The national post is refitting the tray lifters in its sorting centres and is putting the motor out to tender. We want to bid with a closed, naturally cooled brushless servo motor with a holding brake, 3,000 a year. They test every sample against the figures: 1.0 Nm lasting at standstill in 40 °C air, bolted to an aluminium plate 250 x 250 x 6 mm; 3.0 Nm peak; 11,000 r/min with 750 W at the shaft. With the power off it must hold 1.2 Nm. Shaft loads are 250 N across the middle of the extension and 75 N pushing in, and the bearings should last 12,000 hours at a mean 8,000 r/min. It lives in paper dust and gets hosed down, so IP65, from -20 to 40 °C.

It has to drop into their machines. Pilot 60 j6 x 2.5, four M5 screws on a 75 circle put in from the motor side with 10 mm washers, plain shaft 11 k6 x 23. The pad is 70 mm square and the body stays inside it. Behind the flange there's 150 mm, not counting cables, and 75 mm above the shaft axis with the cables plugged in. Keep it under 2 kg, since one fitter changes it overhead. Their cables have M23 plugs, one power and one signal. Their drive gives a 325 V DC link and 24 V for the brake, and reads a two-pole resolver at 5 V, 4 kHz. Their own workshops must be able to reset the brake and change the resolver without pulling the rotor.

Aim for 350 dollars to make, all in. We have lathes, mills, grinders, presses, a moulding shop, a winding room and a paint line, and steady suppliers for forgings, castings, sheet metal, extrusions, sintered parts, rubber, plating and heat treatment.

## Design

**What the tender asks of the shaft**

11,000 r/min is 1,152 rad/s, so 750 W needs 0.65 Nm at top speed. The lasting 1.0 Nm at standstill sizes the copper; the 3.0 Nm peak sizes the iron.

The bearing centres lie 11.5 and 99 mm behind the flange face. The 250 N acts 11.5 mm in front of it, so the front bearing carries 250 x 110.5 / 87.5 = 316 N and the rear one 66 N. At the 11.5 mm circlip groove the shaft sees 250 x 18 / 149 = 30 MPa; five times that, for the notch, is far below 42CrMo4's fatigue strength of about 400.

**Layout along 134 mm**

From front to rear: seal, front bearing, rotor and stator, brake, rear bearing, resolver. A bell-shaped shield surrounds the brake and carries the rear bearing and the resolver. A separate cover closes the rear, so brake and resolver are reached without touching the rotor.

| Choice | Taken | Alternative | Why it loses |
|---|---|---|---|
| Magnets | NdFeB, 25.2 mm stack | ferrite, about a third of the flux | three times the stack adds 50 mm: 184 mm against 150 |
| Brake | ahead of the rear bearing | behind it | the resolver's middle would lie about 45 mm past the bearing, not 17.5, with a 0.4 mm air gap to keep |
| Slot insulation | 0.25 mm paper | moulded sleeve, 0.8 mm | the lane between coils falls from 2.6 to 1.5 mm; the winding needle is 1.8 |
| Connectors | elbows facing rearward | upright | a 40 mm receptacle on a 35 mm half-body uses all 75 mm before the plug is on |
| Outer pieces | extrusion and die castings | milled from solid | the cover alone needs a 0.91 kg block for about 0.22 kg of part |

The last row follows from the cost aim. A 30,000-dollar die, say, spread over 15,000 motors costs 2 dollars a cover, less than the milling time.

**Torque from a 62 mm stator**

The rotor is 34.2 mm over its band and runs in a 35 mm bore with 0.4 mm clearance. Its volume over the stack is 23.1 cm³, so 1.0 Nm means 1.0 / (2 x 23.1e-6) = 22 kPa of shear in the gap, reasonable for strong magnets without forced cooling.

Eight poles face twelve teeth with one coil each. End turns then reach only 5.2 mm past the stack. With about 0.7 T at the bore, a 4.1 mm tooth carries 0.7 x 9.16 / 4.1 = 1.6 T. The field alternates at 733 Hz at top speed, so the sheets are thin, 0.35 mm.

Each coil has 49 turns of 0.56 mm wire; four in series make a phase of 1.04 ohm cold. At 3.7 A the loss is 3 x 3.7² x 1.04 x 1.43 (hot) = 61 W. I estimate about 130 °C in the winding on the specified plate; class F allows 155. That is with the loss spread evenly: at standstill one phase can take 41 W of it, and its temperature must still be worked out. A thermistor in the end turns lets the drive cut back on a poorer mount, but watches one phase only.

The induced voltage between lines at top speed is √3 x (1.0 / 3.7) x 1,152 / 3 = 180 V. With the drops I estimate 200 V hot and 215 V cold, against 325 / √2 = 230 V from the drive. Peak torque is therefore not available at top speed. The 7% in hand when cold is a guess, to be measured; if it fails, the coils need fewer turns.

**Holding magnets at 11,000 r/min**

A 5.5 g magnet at 15 mm radius pulls outward with 0.0055 x 1,152² x 0.015 = 110 N. Pockets in a steel hub place the eight magnets, glue holds them, and a 0.3 mm glass band backs the glue: 8 x 110 / 2π = 140 N over 7.6 mm² is 18 MPa.

**Bearings that keep the rotor forward**

The front bearing is a 6201, fixed by circlips. With only the cross load and the spring's 110 N, its equivalent load is 0.46 x 316 + 1.66 x 110 = 328 N, which gives (7,280 / 328)³ million turns, or about 23,000 hours. A 6001 would last about 10,000. The rear 6000 slides in the shield against a wave spring. At 42 N/mm, 0.2 mm of length error costs 8 N; hot and in the longest room I estimate 88 N, still above the 75 N push if the maker holds the spring's force within 14%.

**Brake and resolver within reach**

A bought 1.5 Nm permanent-magnet brake is released by 24 V. Its hub slides on a key until it meets a 0.3 mm feeler, then a set screw locks it. Both are reached through a 14 x 12 mm window in the bell, so the gap doesn't depend on a chain of lengths. The resolver's rotor is held by one nut and its stator by two clamps, which let it turn for alignment.

**Keeping the hose out**

The front O-ring (1.5 mm cord in 1.2 mm) and the flat gaskets (1.0 mm in 0.8) are each squeezed 20%, set by metal faces. All outside screw holes lie outside the seals. The shaft seal sits in the front plate.

**Pieces, materials and processes**

| Piece | Material | Process | What it asks of the shape |
|---|---|---|---|
| Housing | aluminium 6063-T6 | extruded, sawn, bored, milled, painted | constant section |
| Front plate | aluminium A380 | die-cast, turned, drilled | draft, cored ring |
| Rear shield | aluminium A380 | die-cast, turned, milled | spigot and bearing seat coaxial in one chucking |
| Rear cover | aluminium A380 | die-cast, milled, painted | draft, holes cored from both ends |
| Lamination, 72 | M270-35A | stamped | stacking notches |
| End insulator, 2 | PPS-GF40 | moulded | same piece at both ends, one tool |
| Slot wedge, 12 | PPS-GF40 | moulded | straight pull |
| Shaft | 42CrMo4 | turned, milled, hardened at the seal, ground | steps rising to one collar |
| Rotor hub | 42CrMo4 | turned, pockets milled | open pockets |
| Resolver spacer | 11SMnPb30 | turned, faces ground | plain ring |
| Resolver clamp, 2 | 11SMnPb30 | turned, zinc-plated | round, one chucking |
| Cover gasket | NBR | die-cut | flat |

The aluminium pieces weigh about 0.6 kg. In cast iron they would weigh 1.6 kg and take the motor past 2 kg.

Bought: magnets, wire, liner paper, banding tape, bearings, circlips, spring, brake, resolver, seals, thermistor, M23 receptacles, brake key, grommets, lead tie, earth lug and fasteners.

**Leads**

Phase and thermistor leads pass through grommets in the shield's flange, the brake's leads through one in the bell's floor. A tie holds the phase, earth and thermistor leads to the bell. Loops behind it give these leads the slack to draw the cover off; the brake's leads have no loop, so their two contacts are released from the connector first. Nothing is wired to the rotor. The earth contact mates first.

**Assembly and service**

1. Stack the sheets, fit insulators and liners, wind, slide in the wedges, impregnate; bond the stator into the housing.
2. Build the rotor into the front plate, guide it through the stator and screw the plate on.
3. From behind, fit key, brake and rear bearing, then the shield with its spring. Three screws draw the brake to its seat.
4. Set the brake gap, tie the leads, fit and align the resolver.
5. Fit the cover, then the connectors, and press in the shaft seal last.

For service, four screws free the cover once the brake's two contacts are released.

**Check against the tender**

- 1.0 Nm lasting, 3.0 Nm peak, 750 W at 11,000 r/min: designed for; to be tested, the winding temperature above all.
- Holding 1.2 Nm: the brake's rating is 1.5 Nm, but its maker must give the torque when hot; to be tested hot.
- Shaft loads and 12,000 hours: met by calculation for the shaft and the bearings' fatigue, over 20,000; the life of their grease beside a hot winding is to be tested. A steady 75 N pull would add to the spring and cut the front bearing to about 10,000.
- IP65, -20 to 40 °C: to be tested, with plugs mated.
- Flange, shaft, 24 V, resolver: met, drawn and bought to the tender's figures; a 10 mm washer clears by 0.15 mm. 325 V: open, as above.
- M23 plugs: the threads fit, but with axes 28 mm apart, nuts of 28 mm would touch. The buyer must give their diameter; wide ones need the connectors moved apart.
- 70 mm square body: drawn at exactly 70, so open; it needs a minus tolerance with room for paint. Length 134 of 150 mm: met. Height 65.6 of 75 mm above the axis, about 67 with a plug's nut: met.
- 2 kg: met by estimate, about 1.75 kg (aluminium 0.6, stack, shaft and hub 0.45, the rest 0.7).
- Brake reset and resolver change with the rotor in place: met, with the cover off.
- 3,000 a year: the processes suit it.
- 350 dollars: not costed; the bid needs suppliers' prices and our own hours. The extrusion, the castings and the shared insulator tool serve it.

Weak spots still open: the housing is only 1.35 mm thick between the stator bore and the corner recesses for the mounting screws, and cogging, estimated at 0.01 Nm hot, rises with cold magnets. Before release the wall needs a strength sum and the cogging a test at -20 °C.

design.py (build123d, millimetres) builds the pieces and their assembly, and ends with product, the parts list, where each made piece names the folder of its shop programs. Its other words: bodies: what moves as one, the first standing still; joins: how the copies of a body hold; joints: a tree, each at 0 in the pose drawn; cables: drawn only; order: each copy with the way it comes from, and how far; show: about six seconds of the product at work; stands: false if it is held, hung or bolted down; mounted: what a wall, door or bench holds; in_place: wound, tied or threaded where it sits; yearly: how many are made in a year; spec: the ratings, loads, sizes and flows of such a product; drives: what moves each axis; tolerances: datums, sizes and fits that matter, by piece. Part 1 of 2:

FILE: design.py
"""Brushless servo motor: 70 mm flange, eight poles, resolver and holding brake.

Coaxial pieces are built along their own Z, which lies along the motor's x; their Y is up.
A name that ends in _X is a station along the shaft, measured rearward from the flange face.
"""
from math import cos, radians, sin, tan

from build123d import *


# Frame
FRAME, CORNER_R = 70, 6
AXIS_Z = FRAME / 2
GROOVE_PITCH, GROOVE_R, GROOVE_DEPTH = 13, 0.6, 0.3
LEAD_IN = 0.5
TAP_DRILL = {2.5: 2.05, 3: 2.5, 4: 3.3}
CLEARANCE = {2.5: 2.9, 3: 3.4, 4: 4.5}
SOCKET_HEAD = {2.5: (4.5, 2), 3: (5.5, 2.5), 4: (7, 3)}  # ISO 4762: head and key

# Front plate; IEC 60072 flange: pilot 60 j6, four holes for M5 on a 75 circle
PLATE_T, PLATE_DRAFT = 9, 1.5
PILOT_D, PILOT_H = 60, 2.5
MOUNT_PCD, MOUNT_D = 75, 5.8
FRONT_PCD, FRONT_ANGLE = 70, 30
SINK_D, SINK_DEPTH = 7.5, 4.4
MOUTH_D = 24
SEAL_D, SEAL_W, SEAL_X, SEAL_STOP_D = 22, 4, 1.2, 20  # clear of a hub with a 1 mm chamfer on the shaft's shoulder
SPIGOT_D, SPIGOT_END_X = 61.95, 14.5
ORING_BORE, ORING_CORD, ORING_X = 59, 1.5, 11.7
ORING_GROOVE_D, ORING_GROOVE_W = 59.6, 2
BOSS_END_X, BOSS_R, BOSS_CHAMFER = 20, 18.7, 1.2  # the chamfer keeps the boss 2.5 from the end turns
POCKET_R, POCKET_FLOOR_X, POCKET_DRAFT = 28, 0.5, 2
CORED_POCKET_D, CORED_POCKET_DEPTH = 4.4, 6
RIB_COUNT, RIB_W, RIB_TOP_X, RIB_FILLET = 6, 3, 11, 0.8

# Bearings as bore, outside, width, inner ring; circlips as groove, thickness, free edge
FRONT_BEARING, REAR_BEARING = (12, 32, 10, 18.4), (10, 26, 8, 15.1)  # 6201, 6000
FRONT_BEARING_X, REAR_BEARING_X = 6.5, 95
BORE_CLIP, SHAFT_CLIP = (33.7, 1.2, 28), (11.5, 1, 15)  # DIN 472 32, DIN 471 12
CLIP_PLAY = 0.1
BORE_GROOVE_X = FRONT_BEARING_X + FRONT_BEARING[2] - CLIP_PLAY / 2
WAVE_OD, WAVE_ID, WAVE_T, WAVE_TURNS, WAVE_BITE = 25, 20.2, 0.38, 3, 0.25
WAVE_FREE, WAVE_ROOM = 6.6, 4  # 110 N; 88 N in the longest room and hot

# Housing
HOUSING_END_X = 65
HOUSING_L = HOUSING_END_X - PLATE_T
SCOOP_AT, SCOOP_R, SCOOP_L, SCOOP_FILLET = 29.1, 8.8, 40, 2  # room for an ISO 7089 washer under each M5 mounting screw
SCOOP_EDGE, SCOOP_CUTTER_R = 22.1, 8  # the lips of the scoops are cut back to a land
COVER_SCREW_AT = FRAME / 2 - CORNER_R
BORE_D, EXTRUDED_D, WINDING_ROOM_D = 62, 58.5, 60.4
LOBE_R, LOBE_X, SHIELD_PCD = 3.6, 57, 56  # 2 clear of the end turns
THREAD_DEPTH, DRILL_DEPTH = 10, 13
LAND_D = 8.5  # the cover seats on four lands, which set the squeeze of its gasket

# Stator: twelve tooth coils of 49 turns; hot, 1 Nm at 3.7 A, 3 Nm at 12.5 A, and 200 V between lines at top speed
SLOTS, SHEETS, SHEET_T = 12, 72, 0.35
STACK_X, STACK_L = 24.6, SHEETS * SHEET_T
STACK_END_X = STACK_X + STACK_L
STATOR_D, STATOR_BORE = 61.94, 35
TOOTH_W, SHOE_AT, YOKE_AT, SLOT_MOUTH, SLOT_R, TIP_R = 4.1, 18.4, 27.9, 3.3, 0.3, 0.5
NOTCH_R, NOTCHES = 0.8, 4
CAP_D, CAP_BORE, CAP_T, CAP_DRAFT = 59.8, 35.4, 1.8, 0.5
CAP_MOUTH, CAP_LEAD_IN = 2.7, 0.3  # the mouths pass a winding needle of 1.8
PEG_T, PEG_L, PEG_PLAY = 1.5, 2, 0.05
LINER_T, LINER_LIP, LINER_PLAY, LINER_END_PLAY = 0.25, 1.85, 0.02, 0.3
LINER_L, LINING, LIP_AT = STACK_L + 2 * CAP_T - LINER_END_PLAY, LINER_PLAY + LINER_T, SHOE_AT + PEG_T
FENCE_W, FENCE_T, FENCE_H, WALL_H, SADDLE_R = 7, 1.1, 2.2, 3.7, 0.7
WEDGE_AT, WEDGE_W, WEDGE_T, WEDGE_NOSE_W, WEDGE_WEB_W, WEDGE_FROM, WEDGE_TO = 20.5, 3.8, 0.45, 2.6, 1, 17.8, 28.3
WEDGE_L = STACK_L + 2 * (CAP_T + SADDLE_R)
WIRE_D, LAYER_PITCH, LAYERS = 0.61, 0.53, (12, 11, 11, 9, 6)
COIL_W, COIL_L, COIL_AT = TOOTH_W + 2 * LINING, STACK_L + 2 * (CAP_T + SADDLE_R), LIP_AT + LINING + 0.05
COIL_BUILD, COIL_H = WIRE_D + (len(LAYERS) - 1) * LAYER_PITCH, LAYERS[0] * WIRE_D
END_TURNS = CAP_T + SADDLE_R + COIL_BUILD
COIL_X, COIL_END_X = STACK_X - END_TURNS, STACK_END_X + END_TURNS
NTC_L, NTC_W, NTC_T, NTC_TOOTH, NTC_AT = 8, 3.4, 2.2, 4, (25, -2.6)

# Rotor: 0.4 running clearance over the band; width and crown of the magnets keep cogging to 0.01 Nm
POLES, MAGNET_L, MAGNET_W, MAGNET_CROWN_R, MAGNET_D, BAND_D = 8, 25.3, 9.6, 11, 33.6, 34.2
HUB_D, HUB_FLATS, HUB_BORE, HUB_END = 29.6, 26.8, 15, 1.2
MAGNET_PLAY, STOP_W = 0.1, 3.2
HUB_X, HUB_L = STACK_X - HUB_END, STACK_L + 2 * HUB_END

# Shaft; IEC 60072 shaft end 11 k6 x 23, centre hole DIN 332 D M4
SHAFT_D, SHAFT_L, SHAFT_CHAMFER = 11, 23, 0.8
CENTRE_D, CENTRE_THREAD, CENTRE_DRILL = 5, 10, 14
JOURNAL_FIT, HUB_FIT = 0.005, 0.04  # the journals are k5
COLLAR_D, NECK_D, BRAKE_SEAT_D, RESOLVER_SEAT_D = 17, 14.5, 11.98, 9.98
NUT_D, NUT_PITCH, NUT_H, NUT_FLATS = 8, 1, 4, 13  # ISO 8675
RELIEF_D, RELIEF_W, RELIEF_X, TAIL_X = 6.4, 2.5, 121.8, 129.5
KEY_W, KEY_L, KEY_DEPTH, KEY_X = 4, 8, 2.5, 70.8  # DIN 6885 A

# Holding brake, drawn released; its hub slides on the key until a feeler fills the gap, and a set screw locks it
BRAKE_D, BRAKE_L, BRAKE_BORE, BRAKE_PCD, BRAKE_GAP = 40, 17, 21, 35, 0.3
BRAKE_SEAT_X, BRAKE_SPIGOT, BRAKE_THREAD = 93, 1.2, 6
BRAKE_HUB_X, BRAKE_HUB_L, BRAKE_HUB_D, HUB_TRAVEL = 66.5, 12, 18, 1
HUB_COLLAR_D, HUB_COLLAR, SET_SCREW_D, SET_SCREW_L = 23, 5, 3, 4
OUTER_POLE_W, INNER_POLE_W, POTTING_DEPTH, BRAKE_RING_FROM, BRAKE_RING_W = 2.5, 3, 0.6, 11, 1.5
HUB_FLANGE_T, FLAT_SPRING_T, ARMATURE_BORE, KEYWAY_DEPTH = 1.5, 0.3, 22, 1.8
BRAKE_LEAD_ANGLE = 90

# Resolver, size 15, and its clamps
RESOLVER_D, RESOLVER_L, RESOLVER_X = 36.83, 16.1, 108.5
RESOLVER_BORE, RESOLVER_ROTOR_D, RESOLVER_HUB_D = 22.2, 21.4, 14
RESOLVER_GROOVE_D, RESOLVER_RIM, RESOLVER_GROOVE_W = 34.4, 2.4, 2
RESOLVER_TRANSFORMER, RESOLVER_WINDING, RESOLVER_CORE = (0.3, 4.4), (7.5, 15.8), (10.5, 13)
RESOLVER_LEAD_ANGLE, OUTLET_L, OUTLET_W = 120, 7.5, 3
REGISTER_D, REGISTER_DEPTH = 36.85, 1
CLAMP_PCD, CLAMP_D, CLAMP_HEEL_D, CLAMP_LIP = 44, 9.2, 6.8, 1.5
CLAMP_GRIP, CLAMP_THREAD = 0.15, 6.5
CLAMP_HEEL = RESOLVER_RIM - REGISTER_DEPTH - CLAMP_GRIP
SPACER_D, SPACER_BORE = 13.5, 10.1
SPACER_X = REAR_BEARING_X + REAR_BEARING[2]

# Rear shield: a bell round the brake, with the bearing and the resolver at its end
SHIELD_X, SHIELD_T = 61.6, 5
SHIELD_END_X = RESOLVER_X + REGISTER_DEPTH
BELL_R, BELL_BORE_R, BELL_END_X, BELL_DRAFT, ROOT_R = 24.6, 21.7, 97, 1.5, 0.5
SHIELD_BOSS_R, SHIELD_HOLE_D, BRAKE_RECESS_D = 16.5, 22, 40.6
SPINE_D, WEB_R, WEB_W, WEBS = 8.4, 21, 4, 6
NICHE_R, NICHE_L = 2.7, 2
LEAD_HOLE_D, LEAD_HOLE_R, LEAD_HOLE_DEPTH, PHASE_ANGLE, SENSOR_ANGLE = 6, 26, 14, 62, 110
GROMMET_D, GROMMET_BORE, GROMMET_L, GROMMET_PROUD = 6.3, 4, 8, 1
BRAKE_HOLE_D, BRAKE_GROMMET_D, BRAKE_GROMMET_BORE, BRAKE_GROMMET_L = 4, 4.2, 2.5, 5
BRAKE_GROMMET_X = BELL_END_X + GROMMET_PROUD - BRAKE_GROMMET_L + 0.3
WINDOW_W, WINDOW_X, WINDOW_L, WINDOW_R = 14, 67.2, 12, 2.5
TIE_X, TIE_W, TIE_T, TIE_HEAD = 88, 2.5, 1, (4.5, 4.5, 3.5)
POWER_LEAD_D, SENSOR_LEAD_D, POWER_LANES, SENSOR_LANES = 1.4, 1, (65.5, 62, 58.5, 53), (108.5, 111.5)
EARTH_ANGLE = 22
LUG_D, LUG_T, LUG_BARREL_D, LUG_L = 5.8, 0.6, 2.8, 9
EARTH_WASHER = (3.2, 6, 0.4)  # DIN 6798 A
CAST_STOCK = 0.6

# Rear cover
COVER_X, COVER_L, COVER_DRAFT = HOUSING_END_X, 69, 0.8
DOME_R, DOME_EDGE_R = 125, 1.5
PLATFORM_L = 32
FIELD_W, FIELD_FROM, FIELD_R, FIELD_DEPTH = 54, 28.5, 4, 0.5
FLARE_R = 1.9  # each groove as (place along the cover, radius); it is half as deep as its radius
LONG_GROOVE, SHORT_GROOVE = [(-1, GROOVE_R), (COVER_L, FLARE_R)], [(38, 0.1), (44, 1.1), (COVER_L, FLARE_R)]
REBATE_AT = 28.3
CHANNEL_D = 6.2
FOOT_T = 2.5  # lugs of the lower screws
WELL_D, WELL_FROM, CORED_D, CORED_DEPTH = 6.2, 32, 5.5, 26  # wells and cored leads of the upper screws
COVER_WALL, DOME_WALL, ROOM_DRAFT, ROOM_CORNER_R, ROOM_FILLET = 3.5, 2.8, 1.2, 7.3, 5
ROOF_RIB_W, ROOF_RIB_H, ROOF_RIB_R = 13.6, 3.2, 2.6
PAD_W, PAD_H, RECESS_D, RECESS_DEPTH, RECESS_LEAD_IN = 4, 1.2, 62.2, 2.2, 0.4
PORT_D, PORT_DEPTH, PORT_SEAT_D, PORT_GASKET = 16, 10, 24, (18, 23)
BASE_THREAD, BASE_DRILL = 4.5, 5.2  # blind
GASKET_T, GASKET_GAP, GASKET_SIZE, GASKET_BORE, GASKET_HOLE_D = 1, 0.8, 69, 62.4, 8.8

# Connectors: M23 x 1 angled receptacles on 25.7 flanges with holes 19.8 apart
PLUG_X, PLUG_Y, PLUG_Z = 79.6, 14, FRAME
BASE_SIZE, BASE_T, BASE_HOLES, BASE_CORNER_R = 25.7, 2.2, 19.8, 3
ELBOW_H, ELBOW_D, HOOD_D, HOOD_END = 17.8, 23, 25.2, 7
GRIP_D, GRIP_FROM, GRIP_TO, BARREL_END = 25.6, 7.5, 22.5, 25.5
FLUTE_R, FLUTE_WALL, ELBOW_OPEN = 2.4, 0.8, 7
HOOD_EDGE = [(-11.8, 6.5), (-9.3, 9.5), (-5.5, 14.5), (-0.5, 15.2), (2, 16.8)]
PLUG_THREAD_D, PLUG_PITCH, PLUG_THREAD_FROM, PLUG_END = 23, 1, 28.5, 40
PLUG_KEY_W, PLUG_KEY_H = 1.6, 0.7
SWIVEL_D, SWIVEL_H, SLEEVE_SEAT_D, SLEEVE_FROM, SLEEVE_MOUTH_D = 19.5, 4, 20, 14, 20.4
INSERT_D, INSERT_FROM, INSERT_L = 17.5, 18, 10
POWER_PIN, SIGNAL_PIN, PIN_FROM, PIN_L = (2, 2.6), (1, 1.8), 16, 20  # tip and shank
PIN_SUNK, EARTH_LEAD, SHROUD_T, POWER_PIN_R = 2, 2, 0.8, 5.5
EARTH_SPRING_FROM, EARTH_SPRING_L, EARTH_SPRING_W, EARTH_SPRING_T = 19.5, 5, 1.2, 0.25


def polar(r, angle):
    return r * cos(radians(angle)), r * sin(radians(angle))


def slope(length, angle):
    return length * tan(radians(angle))


POWER_PINS = [polar(POWER_PIN_R, a) for a in (210, 270, 330, 150, 30)]
EARTH_PIN = polar(POWER_PIN_R, 90)
SIGNAL_PINS = [polar(5.7, 110 + 40 * k) for k in range(9)] + [polar(2.2, 90 + 120 * k) for k in range(3)]
MOUNT_HOLES = [polar(MOUNT_PCD / 2, 45 + 90 * k) for k in range(4)]
FRONT_HOLES = [polar(FRONT_PCD / 2, FRONT_ANGLE + 90 * k) for k in range(4)]
SHIELD_HOLES = [polar(SHIELD_PCD / 2, 45 + 90 * k) for k in range(4)]
BRAKE_ANGLES = (30, 150, 270)
BRAKE_HOLES = [polar(BRAKE_PCD / 2, a) for a in BRAKE_ANGLES]
BRAKE_LEAD_HOLE = polar(BRAKE_PCD / 2, BRAKE_LEAD_ANGLE)
CLAMP_HOLES = [polar(CLAMP_PCD / 2, a) for a in (0, 180)]
EARTH_HOLE = polar(SHIELD_PCD / 2, EARTH_ANGLE)
LEAD_HOLES = [polar(LEAD_HOLE_R, a) for a in (PHASE_ANGLE, SENSOR_ANGLE)]
UPPER_HOLES = [(side * COVER_SCREW_AT, COVER_SCREW_AT) for side in (1, -1)]
LOWER_HOLES = [(side * COVER_SCREW_AT, -COVER_SCREW_AT) for side in (-1, 1)]
BASE_SCREWS = [(a * BASE_HOLES / 2, b * BASE_HOLES / 2) for a, b in ((1, 1), (-1, 1), (-1, -1), (1, -1))]


def half_section(points, rounds=()):
    """The half section of a round piece, from (radius, z) points; rounds: (point's index, fillet radius)."""
    with BuildSketch(Plane.XZ) as section:
        Polygon(*points, align=None)
        for index, radius in rounds:
            fillet(section.vertices().sort_by_distance((*points[index], 0))[0], radius)
    return section.sketch


def ring_section(bore, outside, length, edge=0.2):
    """The half section of a ring with broken edges."""
    a, b = bore / 2, outside / 2
    return half_section([(a + edge, 0), (b - edge, 0), (b, edge), (b, length - edge), (b - edge, length), (a + edge, length), (a, length - edge), (a, edge)])


def annulus(bore, outside, z):
    with BuildSketch(Plane.XY.offset(z)) as ring:
        Circle(outside / 2)
        Circle(bore / 2, mode=Mode.SUBTRACT)
    return ring.sketch


def circles(places, d, plane):
    with BuildSketch(plane) as holes:
        with Locations(*places):
            Circle(d / 2)
    return holes.sketch


# ---------------------------------------------------------------- front plate

def plate_core():
    """The cored ring between the bearing boss and the spigot, which the ribs cross."""
    top = BOSS_END_X + 2
    with BuildPart() as core:
        revolve(half_section([(BOSS_R + slope(BOSS_END_X - POCKET_FLOOR_X, POCKET_DRAFT), POCKET_FLOOR_X), (POCKET_R - slope(SPIGOT_END_X - POCKET_FLOOR_X, POCKET_DRAFT), POCKET_FLOOR_X),
                              (POCKET_R + slope(top - SPIGOT_END_X, POCKET_DRAFT), top), (BOSS_R - BOSS_CHAMFER - slope(top - BOSS_END_X, POCKET_DRAFT), top),
                              (BOSS_R - BOSS_CHAMFER, BOSS_END_X), (BOSS_R + slope(BOSS_CHAMFER, POCKET_DRAFT), BOSS_END_X - BOSS_CHAMFER)]))
        with BuildSketch(Plane.XY.offset(POCKET_FLOOR_X)):
            with PolarLocations((BOSS_R + POCKET_R) / 2, RIB_COUNT):
                Rectangle(POCKET_R - BOSS_R + 2, RIB_W)
        extrude(amount=RIB_TOP_X - POCKET_FLOOR_X, taper=POCKET_DRAFT, mode=Mode.SUBTRACT)
        fillet(core.edges().filter_by(lambda e: e.bounding_box().max.Z < RIB_TOP_X + 0.1), RIB_FILLET)
    return core.part


def plate_corner_pockets():
    """They thin the corners from behind, across the diagonal from each screw."""
    return circles([(y, x) for x, y in FRONT_HOLES], CORED_POCKET_D, Plane.XY.offset(PLATE_T - CORED_POCKET_DEPTH))


def make_front_plate():
    c, spigot, seat = LEAD_IN, SPIGOT_D / 2, FRONT_BEARING[1] / 2
    groove = (ORING_X - ORING_GROOVE_W / 2, ORING_X + ORING_GROOVE_W / 2)
    clip, core = BORE_GROOVE_X, plate_core()
    with BuildPart() as plate:
        with BuildSketch(Plane.XY.offset(PLATE_T)):
            RectangleRounded(FRAME, FRAME, CORNER_R)
        extrude(amount=-PLATE_T, taper=PLATE_DRAFT)
        # Pilot, spigot with its O-ring groove, bearing boss
        revolve(half_section([(0, -PILOT_H), (PILOT_D / 2 - c, -PILOT_H), (PILOT_D / 2, c - PILOT_H), (PILOT_D / 2, 1), (spigot, 1), (spigot, groove[0]),
                              (ORING_GROOVE_D / 2, groove[0]), (ORING_GROOVE_D / 2, groove[1]), (spigot, groove[1]), (spigot, SPIGOT_END_X - c), (spigot - c, SPIGOT_END_X),
                              (BOSS_R + 2, SPIGOT_END_X), (BOSS_R + 2, BOSS_END_X), (0, BOSS_END_X)]))
        add(core, mode=Mode.SUBTRACT)
        extrude(plate_corner_pockets(), amount=CORED_POCKET_DEPTH + 1, taper=-2 * POCKET_DRAFT, mode=Mode.SUBTRACT)
        # Mouth, seal seat, bearing seat and circlip groove
        revolve(half_section([(0, -PILOT_H), (MOUTH_D / 2 + 0.3, -PILOT_H), (MOUTH_D / 2, 0.3 - PILOT_H), (MOUTH_D / 2, 0), (SEAL_D / 2 + c, 0), (SEAL_D / 2, c),
                              (SEAL_D / 2, SEAL_X + SEAL_W), (SEAL_STOP_D / 2, SEAL_X + SEAL_W), (SEAL_STOP_D / 2, FRONT_BEARING_X), (seat, FRONT_BEARING_X), (seat, clip),
                              (BORE_CLIP[0] / 2, clip), (BORE_CLIP[0] / 2, clip + BORE_CLIP[1] + CLIP_PLAY), (seat, clip + BORE_CLIP[1] + CLIP_PLAY),
                              (seat, BOSS_END_X - c), (seat + c, BOSS_END_X), (0, BOSS_END_X)]), mode=Mode.SUBTRACT)
        extrude(circles(MOUNT_HOLES, MOUNT_D, Plane.XY), amount=PLATE_T, mode=Mode.SUBTRACT)
        extrude(circles(FRONT_HOLES, CLEARANCE[4], Plane.XY), amount=PLATE_T, mode=Mode.SUBTRACT)
        extrude(circles(FRONT_HOLES, SINK_D, Plane.XY), amount=SINK_DEPTH, mode=Mode.SUBTRACT)
    return plate.part


# ---------------------------------------------------------------- housing

def housing_section():
    """The extrusion: five grooves a side, and four lobes in the bore for the shield's screws."""
    with BuildSketch() as bore:
        Circle(EXTRUDED_D / 2)
        with Locations(*SHIELD_HOLES):
            Circle(LOBE_R, mode=Mode.SUBTRACT)
        fillet([v for v in bore.vertices() if any(abs((Vector(v) - Vector(h)).length - LOBE_R) < 0.01 for h in SHIELD_HOLES) and Vector(v).length > EXTRUDED_D / 2 - 0.01], 1.5)
    with BuildSketch() as section:
        RectangleRounded(FRAME, FRAME, CORNER_R)
        with PolarLocations(FRAME / 2 + GROOVE_R - GROOVE_DEPTH, 4):
            with GridLocations(0, GROOVE_PITCH, 1, 5):
                Circle(GROOVE_R, mode=Mode.SUBTRACT)
        add(bore.sketch, mode=Mode.SUBTRACT)
    return section.sketch


def corner_scoop():
    """The room for a mounting screw's head and key, in the corner that lies toward +X and +Y."""
    with BuildPart() as lips:
        with BuildSketch(Plane.XY.offset(SCOOP_L)):
            with Locations((SCOOP_EDGE, SCOOP_EDGE)):
                RectangleRounded(FRAME / 2, FRAME / 2, SCOOP_CUTTER_R, align=Align.MIN)
        extrude(amount=-SCOOP_L - 1)
        fillet(lips.edges().group_by(Axis.Z)[-1], SCOOP_FILLET)
    with BuildPart() as scoop:
        extrude(circles([(SCOOP_AT, SCOOP_AT)], 2 * SCOOP_R, Plane.XY.offset(SCOOP_L)), amount=-SCOOP_L - 1)
        fillet(scoop.edges().group_by(Axis.Z)[-1], SCOOP_FILLET)
        add(lips.part)
    return scoop.part


def make_housing():
    c, bore, joint = LEAD_IN, BORE_D / 2, HOUSING_L - GASKET_GAP
    shoulder, lobes, seat = STACK_END_X - PLATE_T, LOBE_X - PLATE_T, SHIELD_X - PLATE_T
    scoop = corner_scoop()
    with BuildPart() as housing:
        extrude(housing_section(), amount=joint)
        extrude(circles(UPPER_HOLES + LOWER_HOLES, LAND_D, Plane.XY.offset(joint)), amount=GASKET_GAP)
        # Stator seat with its shoulder, room for the rear end turns, seat of the shield
        revolve(half_section([(0, 0), (bore + c, 0), (bore, 2 * c), (bore, shoulder), (WINDING_ROOM_D / 2, shoulder), (WINDING_ROOM_D / 2, lobes), (0, lobes)]), mode=Mode.SUBTRACT)
        revolve(half_section([(0, seat), (bore, seat), (bore, joint - c), (bore + c, joint), (0, joint)]), mode=Mode.SUBTRACT)
        # Corner scoops clear the heads of the mounting screws
        with PolarLocations(0, 4):
            add(scoop, mode=Mode.SUBTRACT)
        extrude(circles(FRONT_HOLES, 4, Plane.XY), amount=THREAD_DEPTH, mode=Mode.SUBTRACT)
        extrude(circles(FRONT_HOLES, TAP_DRILL[4], Plane.XY), amount=DRILL_DEPTH, mode=Mode.SUBTRACT)
        rear = Plane.XY.offset(HOUSING_L)
        extrude(circles(UPPER_HOLES + LOWER_HOLES, 3, rear), amount=-THREAD_DEPTH, mode=Mode.SUBTRACT)
        extrude(circles(UPPER_HOLES + LOWER_HOLES, TAP_DRILL[3], rear), amount=SCOOP_L - HOUSING_L, mode=Mode.SUBTRACT)
        extrude(circles(SHIELD_HOLES, 3, Plane.XY.offset(lobes)), amount=seat - lobes, mode=Mode.SUBTRACT)
    return housing.part


# ---------------------------------------------------------------- stator

def slot_outline(inset=0, shoe_at=SHOE_AT, opening=SLOT_MOUTH, start=STATOR_BORE / 2 - 1):
    """One slot along X, with its mouth to the bore; inset: how far its sides stand in from the iron."""
    half, mouth = 180 / SLOTS, opening / 2
    shoe, root = (Vector(at, -TOOTH_W / 2 - inset).rotate(Axis.Z, half) for at in (shoe_at + inset, YOKE_AT - inset))
    tip, apex = (shoe.X + slope(shoe.Y - mouth, half), mouth), ((YOKE_AT - inset) / cos(radians(half)), 0)
    upper = [(start, mouth), tip, (shoe.X, shoe.Y), (root.X, root.Y)]
    with BuildSketch() as slot:
        Polygon(*[(x, -y) for x, y in upper], apex, *upper[::-1], align=None)
        for corners, radius in (((*upper[2:], apex), SLOT_R), ((tip,), TIP_R)):
            fillet([v for v in slot.vertices() if any(abs(v.X - x) + abs(abs(v.Y) - y) < 0.01 for x, y in corners)], radius)
    return slot.sketch


def toothed_ring(outside, bore):
    slot = slot_outline()
    with BuildSketch() as ring:
        Circle(outside / 2)
        Circle(bore / 2, mode=Mode.SUBTRACT)
        with PolarLocations(0, SLOTS, 180 / SLOTS):
            add(slot, mode=Mode.SUBTRACT)
    return ring.sketch


def make_lamination():
    with BuildPart() as sheet:
        extrude(toothed_ring(STATOR_D, STATOR_BORE), amount=SHEET_T)
        # The notches line the sheets up on the stacking pins
        with BuildSketch():
            with PolarLocations(STATOR_D / 2, NOTCHES):
                Circle(NOTCH_R)
        extrude(amount=SHEET_T, mode=Mode.SUBTRACT)
    return sheet.part


def make_slot_liner():
    """Creased paper in a slot along X. It lies on both teeth and the yoke, runs on into the end insulators, and turns a lip under each coil."""
    half, lip, back = 180 / SLOTS, LIP_AT + LINING, YOKE_AT - LINING
    side = [Vector(at, -TOOTH_W / 2 - across).rotate(Axis.Z, half) for at, across in ((lip, LINER_LIP), (lip, LINING), (back, LINING))]
    with BuildPart() as liner:
        with BuildSketch():
            with BuildLine():
                FilletPolyline(*[(p.X, -p.Y) for p in side], (back / cos(radians(half)), 0), *side[::-1], radius=SLOT_R)
                offset(amount=LINER_T, side=Side.RIGHT)
            make_face()
        extrude(amount=LINER_L / 2, both=True)
    return liner.part


def make_slot_wedge():
    """Slid in after winding: its nose shuts the mouth, its shoulders rest on the liner's lips, and its web parts the two phases."""
    with BuildPart() as wedge:
        with BuildSketch():
            Rectangle(WEDGE_L, WEDGE_W)
        extrude(amount=WEDGE_T)
        with BuildSketch(Plane.XY.offset(WEDGE_T)):
            Rectangle(WEDGE_L, WEDGE_WEB_W)
        extrude(amount=WEDGE_TO - WEDGE_AT - WEDGE_T, taper=CAP_DRAFT)
        with BuildSketch():
            Rectangle(WEDGE_L, WEDGE_NOSE_W)
        extrude(amount=WEDGE_FROM - WEDGE_AT, taper=CAP_DRAFT)
    return wedge.part


def make_end_insulator():
    """A plate with a flared window for the end of each slot liner, and a saddle on each tooth between an inner fence and the outer wall.
    Saddles, fences and wall reach over the liners' edges and shut them in; two pegs straddle each tooth behind its shoe."""
    plate_top, shoe, yoke = Plane.XY.offset(CAP_T), LIP_AT + LINING, YOKE_AT - LINING
    flare = [slot_outline(-CAP_LEAD_IN, LIP_AT, CAP_MOUTH + 2 * slope(CAP_T, CAP_DRAFT)), Pos(0, 0, CAP_T) * slot_outline(0, LIP_AT, CAP_MOUTH)]
    peg_w = (FENCE_W - TOOTH_W) / 2 - PEG_PLAY
    with BuildPart() as window:
        loft(flare, ruled=True)
    with BuildPart() as pegs:
        with BuildSketch(plate_top):
            with Locations((LIP_AT, 0)):
                with GridLocations(0, FENCE_W - peg_w, 1, 2):
                    RectangleRounded(PEG_T - PEG_PLAY, peg_w, TIP_R, align=(Align.MAX, Align.CENTER))
        extrude(amount=-CAP_T - PEG_L, taper=CAP_DRAFT)
        chamfer(pegs.edges().group_by(Axis.Z)[0], CAP_LEAD_IN)
    with BuildPart() as tooth:
        with BuildSketch(Plane.YZ.offset(shoe - FENCE_T / 2)):
            with Locations((0, CAP_T)):
                SlotOverall(COIL_W, 2 * SADDLE_R)
        extrude(amount=yoke - shoe + FENCE_T)
        split(bisect_by=plate_top)
        with BuildSketch(plate_top):
            with Locations((shoe - FENCE_T / 2, 0)):
                Rectangle(FENCE_T, FENCE_W)
        extrude(amount=FENCE_H, taper=CAP_DRAFT)
        add(pegs.part)
    with BuildPart() as cap:
        extrude(circles([(0, 0)], CAP_D, plate_top), amount=WALL_H, taper=CAP_DRAFT)
        with BuildSketch(plate_top):
            RegularPolygon(yoke, SLOTS, major_radius=False, rotation=180 / SLOTS)
        extrude(amount=WALL_H, taper=-CAP_DRAFT, mode=Mode.SUBTRACT)
        extrude(annulus(CAP_BORE, CAP_D, 0), amount=CAP_T)
        with PolarLocations(0, SLOTS, 180 / SLOTS):
            add(window.part, mode=Mode.SUBTRACT)
        with PolarLocations(0, SLOTS):
            add(tooth.part)
    return cap.part


def make_coil():
    """Wound in nested layers about the tooth, which lies along Z; the outer layers step back and leave the winding needle a lane of 2.6."""
    with BuildPart() as coil:
        for layer, turns in enumerate(LAYERS):
            build = WIRE_D + layer * LAYER_PITCH
            with BuildSketch(Plane.XY.offset(COIL_H)):
                RectangleRounded(COIL_L + 2 * build, COIL_W + 2 * build, SADDLE_R + build)
                RectangleRounded(COIL_L, COIL_W, SADDLE_R, mode=Mode.SUBTRACT)
            extrude(amount=-turns * WIRE_D)
        # The first and last turn lie in the corners of the liners
        for end in (0, -1):
            fillet(coil.faces().filter_by(Plane.XY).sort_by(Axis.Z)[end].inner_wires()[0].edges(), WIRE_D / 2)
    return coil.part


def make_thermistor():
    """The bead lies in two sleeves, which run on over its leads; it sits on a coil at the star point, where no link passes."""
    with BuildPart() as ntc:
        with BuildSketch():
            RectangleRounded(NTC_W, NTC_L, 1)
        extrude(amount=NTC_T)
        fillet(ntc.edges().group_by(Axis.Z)[-1], 0.8)
    return ntc.part


# ---------------------------------------------------------------- rotor

FRONT_JOURNAL_D, REAR_JOURNAL_D = FRONT_BEARING[0] + JOURNAL_FIT, REAR_BEARING[0] + JOURNAL_FIT
NUT_X = RESOLVER_X + RESOLVER_L
CLIP_GROOVE_X = FRONT_BEARING_X - SHAFT_CLIP[1] - CLIP_PLAY
KEY_FLOOR = BRAKE_SEAT_D / 2 - KEY_DEPTH


def shaft_steps():
    """Each step of the shaft as diameter, from, to."""
    ends = [(SHAFT_D, 0), (FRONT_JOURNAL_D, FRONT_BEARING_X + FRONT_BEARING[2]), (COLLAR_D, HUB_X), (HUB_BORE + HUB_FIT, HUB_X + HUB_L + 1), (NECK_D, BRAKE_HUB_X - HUB_TRAVEL),
            (BRAKE_SEAT_D, REAR_BEARING_X), (REAR_JOURNAL_D, SPACER_X), (RESOLVER_SEAT_D, RELIEF_X), (NUT_D, TAIL_X)]
    return [(d, start, end) for (d, end), start in zip(ends, [-SHAFT_L] + [end for _, end in ends])]


def lead_in(step):
    """A low step is all chamfer."""
    return step if step < 0.4 else 0.3


def shaft_outline(steps):
    """(radius, z) from nose to tail, with a lead-in wherever a piece slides on."""
    points = []
    for k, (d, start, end) in enumerate(steps):
        a = lead_in((d - steps[k - 1][0]) / 2) if k else SHAFT_CHAMFER
        b = lead_in((d - steps[k + 1][0]) / 2) if k < len(steps) - 1 else LEAD_IN
        points += [(d / 2 - a, start), (d / 2, start + a)] if a > 0.1 else [(d / 2, start)]
        points += [(d / 2, end - b), (d / 2 - b, end)] if b > 0.1 else [(d / 2, end)]
    return [p for k, p in enumerate(points) if k == 0 or (Vector(p) - Vector(points[k - 1])).length > 1e-6]


def make_shaft():
    nose = -SHAFT_L
    with BuildPart() as shaft:
        revolve(half_section([(0, nose), *shaft_outline(shaft_steps()), (0, TAIL_X)]))
        for start, width, root in ((CLIP_GROOVE_X, SHAFT_CLIP[1] + CLIP_PLAY, SHAFT_CLIP[0]), (RELIEF_X, RELIEF_W, RELIEF_D)):
            extrude(annulus(root, COLLAR_D, start), amount=width, mode=Mode.SUBTRACT)
        # Centre holes: tapped at the nose, plain at the tail
        revolve(half_section([(0, nose), (CENTRE_D / 2, nose), (2, nose + (CENTRE_D / 2 - 2) / tan(radians(30))), (2, nose + CENTRE_THREAD), (TAP_DRILL[4] / 2, nose + CENTRE_THREAD),
                              (TAP_DRILL[4] / 2, nose + CENTRE_DRILL), (0, nose + CENTRE_DRILL)]), mode=Mode.SUBTRACT)
        revolve(half_section([(0, TAIL_X), (1.5, TAIL_X), (0, TAIL_X - 1.5 / tan(radians(30)))]), mode=Mode.SUBTRACT)
        with BuildSketch(Plane((0, KEY_FLOOR, KEY_X), x_dir=(0, 0, 1), z_dir=(0, 1, 0))):
            SlotOverall(KEY_L, KEY_W)
        extrude(amount=KEY_W, mode=Mode.SUBTRACT)
    return shaft.part


def make_rotor_hub():
    """Eight flat pockets place the magnets: a rib on each side and a stop at each end. The end faces are drilled to balance."""
    with BuildPart() as pocket:
        with BuildSketch(Plane((HUB_FLATS / 2, 0, HUB_L / 2), x_dir=(0, 0, 1), z_dir=(1, 0, 0))):
            Rectangle(HUB_L + 2, MAGNET_W + MAGNET_PLAY)
            with GridLocations(MAGNET_L + MAGNET_PLAY + HUB_L, 0, 2, 1):
                Rectangle(HUB_L, STOP_W, mode=Mode.SUBTRACT)
        extrude(amount=HUB_D - HUB_FLATS)
    with BuildPart() as hub:
        revolve(ring_section(HUB_BORE, HUB_D, HUB_L, LEAD_IN))
        with PolarLocations(0, POLES):
            add(pocket.part, mode=Mode.SUBTRACT)
    return hub.part


def magnet_section():
    """The crown falls away from the bore toward both edges, which makes the field nearly a sine."""
    with BuildSketch() as section:
        with Locations((HUB_FLATS / 2, 0)):
            Rectangle(MAGNET_D, MAGNET_W, align=(Align.MIN, Align.CENTER))
        with Locations((MAGNET_D / 2 - MAGNET_CROWN_R, 0)):
            Circle(MAGNET_CROWN_R, mode=Mode.INTERSECT)
    return section.sketch


def make_magnet():
    with BuildPart() as magnet:
        extrude(magnet_section(), amount=MAGNET_L / 2, both=True)
    return magnet.part


def make_magnet_band():
    """Glass tape over the crowns; its resin fills the valleys between them."""
    loaf = magnet_section()
    with BuildPart() as band:
        with BuildSketch():
            Circle(BAND_D / 2)
            Circle(HUB_D / 2, mode=Mode.SUBTRACT)
            with PolarLocations(0, POLES):
                add(loaf, mode=Mode.SUBTRACT)
        extrude(amount=MAGNET_L / 2, both=True)
    return band.part


# ---------------------------------------------------------------- rear shield

def shield_casting(stock=0):
    """Flange, bell and bearing boss; stock: what the casting has more on its cut faces."""
    shelf, end, floor = BELL_END_X - SHIELD_X, SHIELD_END_X - SHIELD_X + stock, BRAKE_SEAT_X - SHIELD_X - CAST_STOCK
    rim, lead = SPIGOT_D / 2 + stock, LEAD_IN + stock
    with BuildPart() as shield:
        revolve(half_section([(0, -stock), (rim + stock / 3, -stock), (rim, SHIELD_T - lead), (rim - lead, SHIELD_T), (BELL_R, SHIELD_T), (BELL_R - slope(shelf - SHIELD_T, 1), shelf),
                              (SHIELD_BOSS_R + slope(SHIELD_END_X - BELL_END_X, BELL_DRAFT), shelf), (SHIELD_BOSS_R - slope(stock, BELL_DRAFT), end), (0, end)], [(5, 1.5), (6, 0.8)]))
        # Two ribs along the bell end in the bosses of the resolver's clamps
        extrude(circles(CLAMP_HOLES, SPINE_D, Plane.XY.offset(SHIELD_T)), amount=end - SHIELD_T, taper=1)
        # Webs round the bearing boss; their ends carry the resolver's register
        with BuildSketch(Plane.XY.offset(shelf)):
            with PolarLocations(WEB_R - WEB_W, WEBS):
                RectangleRounded(2 * WEB_W, WEB_W, 1)
        extrude(amount=end - shelf, taper=BELL_DRAFT)
        # Niches for the heads of the brake's screws and for its leads
        with BuildSketch(Plane.XY.offset(shelf)):
            with Locations(*[Location(polar((BRAKE_PCD + NICHE_L) / 2, a), a) for a in (*BRAKE_ANGLES, BRAKE_LEAD_ANGLE)]):
                SlotCenterToCenter(NICHE_L, 2 * NICHE_R)
        extrude(amount=end, taper=-2 * BELL_DRAFT, mode=Mode.SUBTRACT)
        fillet(shield.faces().filter_by(Plane.XY).sort_by(Axis.Z)[1].inner_wires()[0].edges(), ROOT_R)
        # Room for the brake
        revolve(half_section([(0, -2), (BELL_BORE_R + slope(2, BELL_DRAFT), -2), (BELL_BORE_R - slope(floor, BELL_DRAFT), floor), (0, floor)], [(2, ROOT_R)]), mode=Mode.SUBTRACT)
    return shield.part


def make_rear_shield():
    c, pocket, end = LEAD_IN, REAR_BEARING[1] / 2, SHIELD_END_X - SHIELD_X
    seat, floor = BRAKE_SEAT_X - SHIELD_X, SPACER_X + WAVE_ROOM - SHIELD_X
    casting = shield_casting()
    with BuildPart() as shield:
        add(casting)
        chamfer(shield.faces().sort_by(Axis.Z)[0].outer_wire().edges(), c)
        # Brake seat, bearing pocket and the resolver's register
        revolve(half_section([(0, seat - 2), (BRAKE_RECESS_D / 2, seat - 2), (BRAKE_RECESS_D / 2, seat), (pocket + c, seat), (pocket, seat + c), (pocket, floor), (SHIELD_HOLE_D / 2, floor),
                              (SHIELD_HOLE_D / 2, end - REGISTER_DEPTH), (REGISTER_D / 2, end - REGISTER_DEPTH), (REGISTER_D / 2, end), (0, end)]), mode=Mode.SUBTRACT)
        extrude(circles(SHIELD_HOLES, CLEARANCE[3], Plane.XY), amount=SHIELD_T, mode=Mode.SUBTRACT)
        extrude(circles([EARTH_HOLE], 3, Plane.XY), amount=SHIELD_T, mode=Mode.SUBTRACT)
        extrude(circles(LEAD_HOLES, LEAD_HOLE_D, Plane.XY), amount=LEAD_HOLE_DEPTH, mode=Mode.SUBTRACT)
        top = Plane.XY.offset(end)
        extrude(circles(BRAKE_HOLES, CLEARANCE[2.5], top), amount=seat - end - 1, mode=Mode.SUBTRACT)
        extrude(circles(CLAMP_HOLES, 3, top), amount=-CLAMP_THREAD, mode=Mode.SUBTRACT)
        extrude(circles(CLAMP_HOLES, TAP_DRILL[3], top), amount=-CLAMP_THREAD - 1.5, mode=Mode.SUBTRACT)
        extrude(circles([BRAKE_LEAD_HOLE], BRAKE_HOLE_D, top), amount=seat - end - 1, mode=Mode.SUBTRACT)
        # The window in the underside lets a feeler into the brake's gap and a key onto its set screw
        with BuildSketch(Plane.XZ):
            with Locations((0, WINDOW_X - SHIELD_X)):
                RectangleRounded(WINDOW_W, WINDOW_L, WINDOW_R, align=(Align.CENTER, Align.MIN))
        extrude(amount=BELL_R + 1, mode=Mode.SUBTRACT)
    return shield.part


def make_lead_grommet():
    with BuildPart() as grommet:
        extrude(annulus(GROMMET_BORE, GROMMET_D, 0), amount=GROMMET_L)
    return grommet.part


def make_brake_grommet():
    with BuildPart() as grommet:
        extrude(annulus(BRAKE_GROMMET_BORE, BRAKE_GROMMET_D, 0), amount=BRAKE_GROMMET_L)
    return grommet.part


TIE_SEAT_R, TIE_SPINE_R = (r - slope(TIE_X - SHIELD_X - SHIELD_T, 1) for r in (BELL_R, SPINE_D / 2))


def make_lead_tie():
    """Drawn tight round the bell, its two ribs and the leads; the loops behind it are too short to reach anything that turns."""
    leads = [(polar(TIE_SEAT_R + d / 2, a), d / 2) for d, lanes in ((POWER_LEAD_D, POWER_LANES), (SENSOR_LEAD_D, SENSOR_LANES)) for a in lanes]
    with BuildPart() as tie:
        with BuildSketch():
            for grow, mode in ((TIE_T, Mode.ADD), (0, Mode.SUBTRACT)):
                with BuildLine(mode=Mode.PRIVATE) as wrapped:
                    for at, r in [((0, 0), TIE_SEAT_R), *[(at, TIE_SPINE_R) for at in CLAMP_HOLES], *leads]:
                        CenterArc(at, r + grow, 0, 360)
                make_hull(wrapped.edges(), mode=mode)
        extrude(amount=TIE_W)
        with Locations(Rot(0, 0, -90) * Pos(TIE_SEAT_R + TIE_T / 2, 0, TIE_W / 2)):
            Box(TIE_HEAD[2], *TIE_HEAD[:2], align=(Align.MIN, Align.CENTER, Align.CENTER))
    return tie.part


def make_resolver_spacer():
    with BuildPart() as spacer:
        extrude(annulus(SPACER_BORE, SPACER_D, 0), amount=RESOLVER_X - SPACER_X)
    return spacer.part


def make_resolver_clamp():
    """The lip bears on the resolver's rim first; the screw then tips the heel onto the shield."""
    hole, top = CLEARANCE[3] / 2, CLAMP_HEEL + CLAMP_LIP
    with BuildPart() as clamp:
        revolve(half_section([(hole, 0), (CLAMP_HEEL_D / 2, 0), (CLAMP_HEEL_D / 2, CLAMP_HEEL), (CLAMP_D / 2, CLAMP_HEEL), (CLAMP_D / 2, top), (hole, top)]))
    return clamp.part


# ---------------------------------------------------------------- rear cover

def cover_side(z):
    """Half the cover's width at z."""
    return FRAME / 2 - slope(z, COVER_DRAFT)


def dome_section(inset):
    r, centre = DOME_R - inset, COVER_L - DOME_R
    with BuildSketch(Plane.XZ) as section:
        with BuildLine():
            arc = CenterArc((0, centre), r, 60, 30)
            Polyline(arc @ 1, (0, -5), ((arc @ 0).X, -5), arc @ 0)
        make_face()
    return section.sketch


def cover_room():
    """The core. The roof's rib takes the connectors' inner screws; with three pads it centres the cover on the shield."""
    inside = FRAME / 2 - COVER_WALL
    with BuildPart() as room:
        with BuildSketch(Plane.XY.offset(-2)) as section:
            Rectangle(2 * inside, 2 * inside)
            with Locations(*UPPER_HOLES, *LOWER_HOLES):
                Circle(ROOM_CORNER_R, mode=Mode.SUBTRACT)
            fillet(section.vertices().filter_by(lambda v: max(abs(v.X), abs(v.Y)) > inside - 0.01), ROOM_FILLET)
            with PolarLocations(inside, 3, 180, 270):
                Rectangle(2 * PAD_H, PAD_W, mode=Mode.SUBTRACT)
            with Locations((0, inside)):
                Rectangle(ROOF_RIB_W, 2 * ROOF_RIB_H, mode=Mode.SUBTRACT)
            fillet(section.vertices().filter_by(lambda v: v.Y > inside - 0.01 and abs(v.X) < ROOF_RIB_W), ROOF_RIB_R)
        extrude(amount=COVER_L, taper=ROOM_DRAFT)
        revolve(dome_section(DOME_WALL), mode=Mode.INTERSECT)
        fillet(room.faces().sort_by(Axis.Z)[-1].outer_wire().edges(), ROOT_R)
    return room.part

def cover_groove(angle, offset, sections):
    """A groove in the side that faces that way; it flares and deepens toward the dome."""
    with BuildPart() as groove:
        for z, r in sections:
            with BuildSketch(Plane(Rot(0, 0, angle) * Pos(cover_side(z) + r / 2, offset, z))):
                Circle(r)
        loft(ruled=True)
    return groove.part


def label_field():
    """The sunk panel behind the connectors; it runs out into the dome."""
    half, length = FIELD_W / 2, COVER_L - FIELD_FROM
    floor = Plane((0, cover_side(FIELD_FROM) - FIELD_DEPTH, FIELD_FROM), x_dir=(-1, 0, 0), z_dir=(0, *polar(1, COVER_DRAFT)))
    with BuildPart() as field:
        with BuildSketch(floor) as outline:
            Polygon((-half, 0), (half, 0), (half + slope(length, COVER_DRAFT), length), (-half - slope(length, COVER_DRAFT), length), align=None)
            fillet(outline.vertices().group_by(Axis.Y)[0], FIELD_R)
        extrude(amount=CORNER_R)
    return field.part


def cover_casting(stock=0):
    """The shell with its grooves and cored holes; stock: what the casting has more on the mouth and the platform."""
    mouth, width = Plane.XY.offset(-stock), 2 * cover_side(-stock)
    # The long grooves carry on the housing's fine lines; the short ones between them run out to a point
    grooves = [cover_groove(angle, k * GROOVE_PITCH, LONG_GROOVE) for angle, rows in ((0, (-1, 0, 1, 2)), (180, (-2, -1, 0, 1)), (270, (-1, 0, 1))) for k in rows]
    grooves += [cover_groove(angle, (k + 0.5) * GROOVE_PITCH, SHORT_GROOVE) for angle, rows in ((0, (-2, -1, 0, 1)), (180, (-2, -1, 0, 1)), (270, (-1, 0))) for k in rows]
    room, field = cover_room(), label_field()
    with BuildPart() as cover:
        with BuildSketch(mouth):
            RectangleRounded(width, width, CORNER_R + slope(stock, COVER_DRAFT))
        extrude(amount=COVER_L + 1, taper=COVER_DRAFT)
        revolve(dome_section(0), mode=Mode.INTERSECT)
        fillet(cover.edges().filter_by(lambda e: e.bounding_box().min.Z > PLATFORM_L and e.center().Z < COVER_L - 3), DOME_EDGE_R)
        # Connector platform, milled level with the housing
        with BuildSketch(mouth):
            with Locations((0, FRAME / 2 - CORNER_R - 1)):
                Rectangle(width, CORNER_R + 1.5 + stock / 2, align=(Align.CENTER, Align.MIN))
        extrude(amount=PLATFORM_L + stock, taper=COVER_DRAFT)
        if not stock:
            split(bisect_by=Plane.XZ.offset(-FRAME / 2), keep=Keep.TOP)
        # The lower corners are cut back to a thin lug, with a channel for the screw's head
        with BuildSketch(Plane.XY.offset(FOOT_T)):
            with Locations(*[(x, y - CORNER_R) for x, y in LOWER_HOLES]):
                SlotCenterToCenter(2 * CORNER_R, CHANNEL_D, rotation=90)
        extrude(amount=COVER_L, taper=-COVER_DRAFT, mode=Mode.SUBTRACT)
        with BuildSketch(Plane.XY.offset(FOOT_T)):
            with Locations(*[(side * FRAME / 2, -REBATE_AT) for side in (1, -1)]):
                Rectangle(2 * CORNER_R, 2 * CORNER_R, align=(Align.CENTER, Align.MAX))
        extrude(amount=COVER_L, taper=-COVER_DRAFT, mode=Mode.SUBTRACT)
        add([*grooves, field], mode=Mode.SUBTRACT)
        add(room, mode=Mode.SUBTRACT)
        # The upper screws: stout pins core a well from the dome and a lead from the mouth; the web between them is drilled
        extrude(circles(UPPER_HOLES, WELL_D, Plane.XY.offset(WELL_FROM)), amount=COVER_L - WELL_FROM, taper=-ROOM_DRAFT, mode=Mode.SUBTRACT)
        extrude(circles(UPPER_HOLES, CORED_D, Plane.XY.offset(CORED_DEPTH)), amount=-CORED_DEPTH - 1, taper=-ROOM_DRAFT, mode=Mode.SUBTRACT)
    return cover.part


def make_rear_cover():
    shell = cover_casting()
    with BuildPart() as cover:
        add(shell)
        revolve(half_section([(0, 0), (RECESS_D / 2 + RECESS_LEAD_IN, 0), (RECESS_D / 2, RECESS_LEAD_IN), (RECESS_D / 2, RECESS_DEPTH), (0, RECESS_DEPTH)]), mode=Mode.SUBTRACT)
        extrude(circles(UPPER_HOLES, CLEARANCE[3], Plane.XY), amount=WELL_FROM, mode=Mode.SUBTRACT)
        extrude(circles(LOWER_HOLES, CLEARANCE[3], Plane.XY), amount=FOOT_T, mode=Mode.SUBTRACT)
        for y in (PLUG_Y, -PLUG_Y):
            platform = Plane((y, FRAME / 2, PLUG_X - COVER_X), x_dir=(1, 0, 0), z_dir=(0, 1, 0))
            extrude(circles([(0, 0)], PORT_D, platform), amount=-PORT_DEPTH, mode=Mode.SUBTRACT)
            extrude(circles([(0, 0)], PORT_SEAT_D, platform), amount=-GASKET_GAP, mode=Mode.SUBTRACT)
            extrude(circles(BASE_SCREWS, 2.5, platform), amount=-BASE_THREAD, mode=Mode.SUBTRACT)
            extrude(circles(BASE_SCREWS, TAP_DRILL[2.5], platform), amount=-BASE_DRILL, mode=Mode.SUBTRACT)
    return cover.part


def make_cover_gasket():
    with BuildPart() as gasket:
        with BuildSketch():
            RectangleRounded(GASKET_SIZE, GASKET_SIZE, GASKET_SIZE / 2 - COVER_SCREW_AT)
            Circle(GASKET_BORE / 2, mode=Mode.SUBTRACT)
            with Locations(*UPPER_HOLES, *LOWER_HOLES):
                Circle(GASKET_HOLE_D / 2, mode=Mode.SUBTRACT)
        extrude(amount=GASKET_T)
    return gasket.part


def make_connector_gasket():
    with BuildPart() as gasket:
        extrude(annulus(*PORT_GASKET, 0), amount=GASKET_T)
    return gasket.part


# ---------------------------------------------------------------- bought: connectors

def make_connector_base():
    with BuildPart() as base:
        with BuildSketch():
            RectangleRounded(BASE_SIZE, BASE_SIZE, BASE_CORNER_R)
        extrude(amount=BASE_T)
        fillet(base.edges().group_by(Axis.Z)[-1], 0.5)
        revolve(ring_section(PORT_D - 2, SWIVEL_D, BASE_T + SWIVEL_H, 0.4))
        extrude(circles([(0, 0)], PORT_D, Plane.XY), amount=BASE_T + SWIVEL_H, mode=Mode.SUBTRACT)
        extrude(circles(BASE_SCREWS, CLEARANCE[2.5], Plane.XY), amount=BASE_T, mode=Mode.SUBTRACT)
    return base.part


def mitred(d, foot, end):
    """A round elbow with a sharp mitre: up from z = foot, then along X to end."""
    with BuildPart() as elbow:
        with BuildLine():
            Polyline((0, 0, foot), (0, 0, ELBOW_H), (end, 0, ELBOW_H))
        with BuildSketch(Plane.XY.offset(foot)):
            Circle(d / 2)
        sweep(transition=Transition.RIGHT)
    return elbow.part


def make_connector_elbow():
    """Open at the back, where the crimped contacts go in; two flutes let the rear screws and their driver past the barrel."""
    barrel, flutes = Plane.YZ.shift_origin((0, 0, ELBOW_H)), [at for at in BASE_SCREWS if at[0] > 0]
    body, bore = mitred(ELBOW_D, BASE_T, GRIP_TO), mitred(INSERT_D, 0, BARREL_END + 1)
    with BuildPart() as grip:
        revolve(half_section([(0, GRIP_FROM), (HOOD_D / 2 - 0.1, GRIP_FROM), (GRIP_D / 2, SLEEVE_FROM - 0.5), (GRIP_D / 2, GRIP_TO - 0.4), (GRIP_D / 2 - 0.4, GRIP_TO), (GRIP_D / 2 - 1, GRIP_TO),
                              (GRIP_D / 2 - 1, GRIP_TO + 0.6), (GRIP_D / 2 - 0.5, GRIP_TO + 0.6), (GRIP_D / 2 - 0.5, BARREL_END - 0.6), (GRIP_D / 2 - 1.1, BARREL_END), (0, BARREL_END)]))
    with BuildPart() as passage:
        add(bore)
        extrude(circles(flutes, 2 * (FLUTE_R + FLUTE_WALL), Plane.XY), amount=2 * ELBOW_H, mode=Mode.SUBTRACT)
    with BuildPart() as elbow:
        add(body)
        with Locations(barrel):
            add(grip.part)
        add(passage.part, mode=Mode.SUBTRACT)
        with BuildSketch():
            with Locations(*[(x, y + (FLUTE_R if y > 0 else -FLUTE_R)) for x, y in flutes]):
                SlotCenterToCenter(2 * FLUTE_R, 2 * FLUTE_R, rotation=90)
        extrude(amount=2 * ELBOW_H, mode=Mode.SUBTRACT)
        split(bisect_by=Plane((0, 0, ELBOW_H + ELBOW_OPEN), z_dir=(-1, 0, 1)), keep=Keep.BOTTOM)
        extrude(circles([(0, 0)], INSERT_D - 2, barrel), amount=-ELBOW_D, mode=Mode.SUBTRACT)
        extrude(circles([(0, 0)], SWIVEL_D, Plane.XY), amount=BASE_T + SWIVEL_H + 0.2, mode=Mode.SUBTRACT)
        extrude(circles([(0, 0)], SLEEVE_SEAT_D, barrel.offset(SLEEVE_FROM)), amount=BARREL_END, mode=Mode.SUBTRACT)
    return elbow.part


def make_connector_hood():
    """It closes the elbow after wiring; its catches and its seal are left out"""
    shell, body = mitred(HOOD_D, 0, GRIP_TO), mitred(ELBOW_D, 0, GRIP_TO)
    with BuildPart() as hood:
        add(shell)
        with BuildSketch(Plane.XZ):
            Polygon((-HOOD_D, HOOD_EDGE[0][1]), *HOOD_EDGE, (HOOD_END, HOOD_EDGE[-1][1]), (HOOD_END, 2 * ELBOW_H), (-HOOD_D, 2 * ELBOW_H), align=None)
        extrude(amount=HOOD_D, both=True, mode=Mode.INTERSECT)
        add(body, mode=Mode.SUBTRACT)
    return hood.part


def make_connector_sleeve():
    """Its M23 x 1 thread takes the coupling nut of the cable's plug."""
    r, depth, face = PLUG_THREAD_D / 2, 0.6 * PLUG_PITCH, INSERT_FROM + INSERT_L
    root = r - depth
    thread = [(root, PLUG_THREAD_FROM - depth), (r, PLUG_THREAD_FROM), (r, PLUG_END - depth)]
    with BuildPart() as sleeve:
        revolve(half_section([(INSERT_D / 2 - 0.5, SLEEVE_FROM), (SLEEVE_SEAT_D / 2, SLEEVE_FROM), (SLEEVE_SEAT_D / 2, BARREL_END), (r + 0.2, BARREL_END), (r + 0.2, BARREL_END + 1), (root, BARREL_END + 1),
                              *thread, (root, PLUG_END), (SLEEVE_MOUTH_D / 2, PLUG_END), (SLEEVE_MOUTH_D / 2, face), (INSERT_D / 2, face), (INSERT_D / 2, INSERT_FROM), (INSERT_D / 2 - 0.5, INSERT_FROM)]))
        # The key that polarises insert and plug
        for bore, start, end in ((INSERT_D, INSERT_FROM, face), (SLEEVE_MOUTH_D, face, PLUG_END - 2)):
            with BuildSketch(Plane.XY.offset(start)):
                with Locations((0, bore / 2 - PLUG_KEY_H)):
                    Rectangle(PLUG_KEY_W, PLUG_KEY_H + 0.2, align=(Align.CENTER, Align.MIN))
            extrude(amount=end - start)
    return sleeve.part


def contact_insert(outline, places, pin):
    """Each contact lies sunk in a chamber of its own."""
    with BuildPart() as insert:
        revolve(half_section(outline))
        with BuildSketch(Plane.XY.offset(INSERT_L)):
            with Locations((0, INSERT_D / 2)):
                Rectangle(PLUG_KEY_W + 0.2, 2 * PLUG_KEY_H + 0.2)
            with Locations(*places):
                Circle(pin[1] / 2)
        extrude(amount=-2 * INSERT_L, mode=Mode.SUBTRACT)
    return insert.part


def make_power_insert():
    """A boss behind and a shroud in front keep the phases 3 mm of creepage or more from the shell."""
    r, back, front = INSERT_D / 2, SLEEVE_FROM - INSERT_FROM, PIN_FROM + PIN_L + EARTH_LEAD - INSERT_FROM
    body = contact_insert([(0, back), (r - 0.6, back), (r - 0.6, 0), (r, 0), (r, front), (r - SHROUD_T - 0.1, front), (r - SHROUD_T - 0.1, INSERT_L), (0, INSERT_L)], [*POWER_PINS, EARTH_PIN], POWER_PIN)
    with BuildPart() as insert:
        add(body)
        with Locations((0, POWER_PIN_R, EARTH_SPRING_FROM - INSERT_FROM)):
            Box(EARTH_SPRING_W, r, EARTH_SPRING_L, align=(Align.CENTER, Align.MIN, Align.MIN), mode=Mode.SUBTRACT)
    return insert.part


def make_earth_spring():
    """Part of the power insert: it bears on the earth contact and on the shell's key."""
    low, high = POWER_PIN_R + POWER_PIN[1] / 2, INSERT_D / 2 - PLUG_KEY_H + 0.1 - EARTH_SPRING_T
    under = [(low, 0), (low, 0.15 * EARTH_SPRING_L), (high, 0.4 * EARTH_SPRING_L), (high, 0.6 * EARTH_SPRING_L), (low, 0.85 * EARTH_SPRING_L), (low, EARTH_SPRING_L)]
    with BuildPart() as spring:
        with BuildSketch(Plane.YZ):
            Polygon(*under, *[(y + EARTH_SPRING_T, z) for y, z in under[::-1]], align=None)
        extrude(amount=EARTH_SPRING_W / 2, both=True)
    return spring.part


def make_signal_insert():
    return contact_insert([(0, 0), (INSERT_D / 2, 0), (INSERT_D / 2, INSERT_L), (0, INSERT_L)], SIGNAL_PINS, SIGNAL_PIN)


def contact(pin, length=PIN_L):
    tip, shank, shoulder = pin[0] / 2, pin[1] / 2, INSERT_FROM + INSERT_L - PIN_SUNK - PIN_FROM
    with BuildPart() as piece:
        revolve(half_section([(0, 0), (shank, 0), (shank, shoulder), (tip, shoulder), (tip, length - tip), (tip / 2, length), (0, length)]))
    return piece.part


def make_power_contact():
    return contact(POWER_PIN)


def make_earth_contact():
    """It makes first and breaks last."""
    return contact(POWER_PIN, PIN_L + EARTH_LEAD)


def make_signal_contact():
    return contact(SIGNAL_PIN)
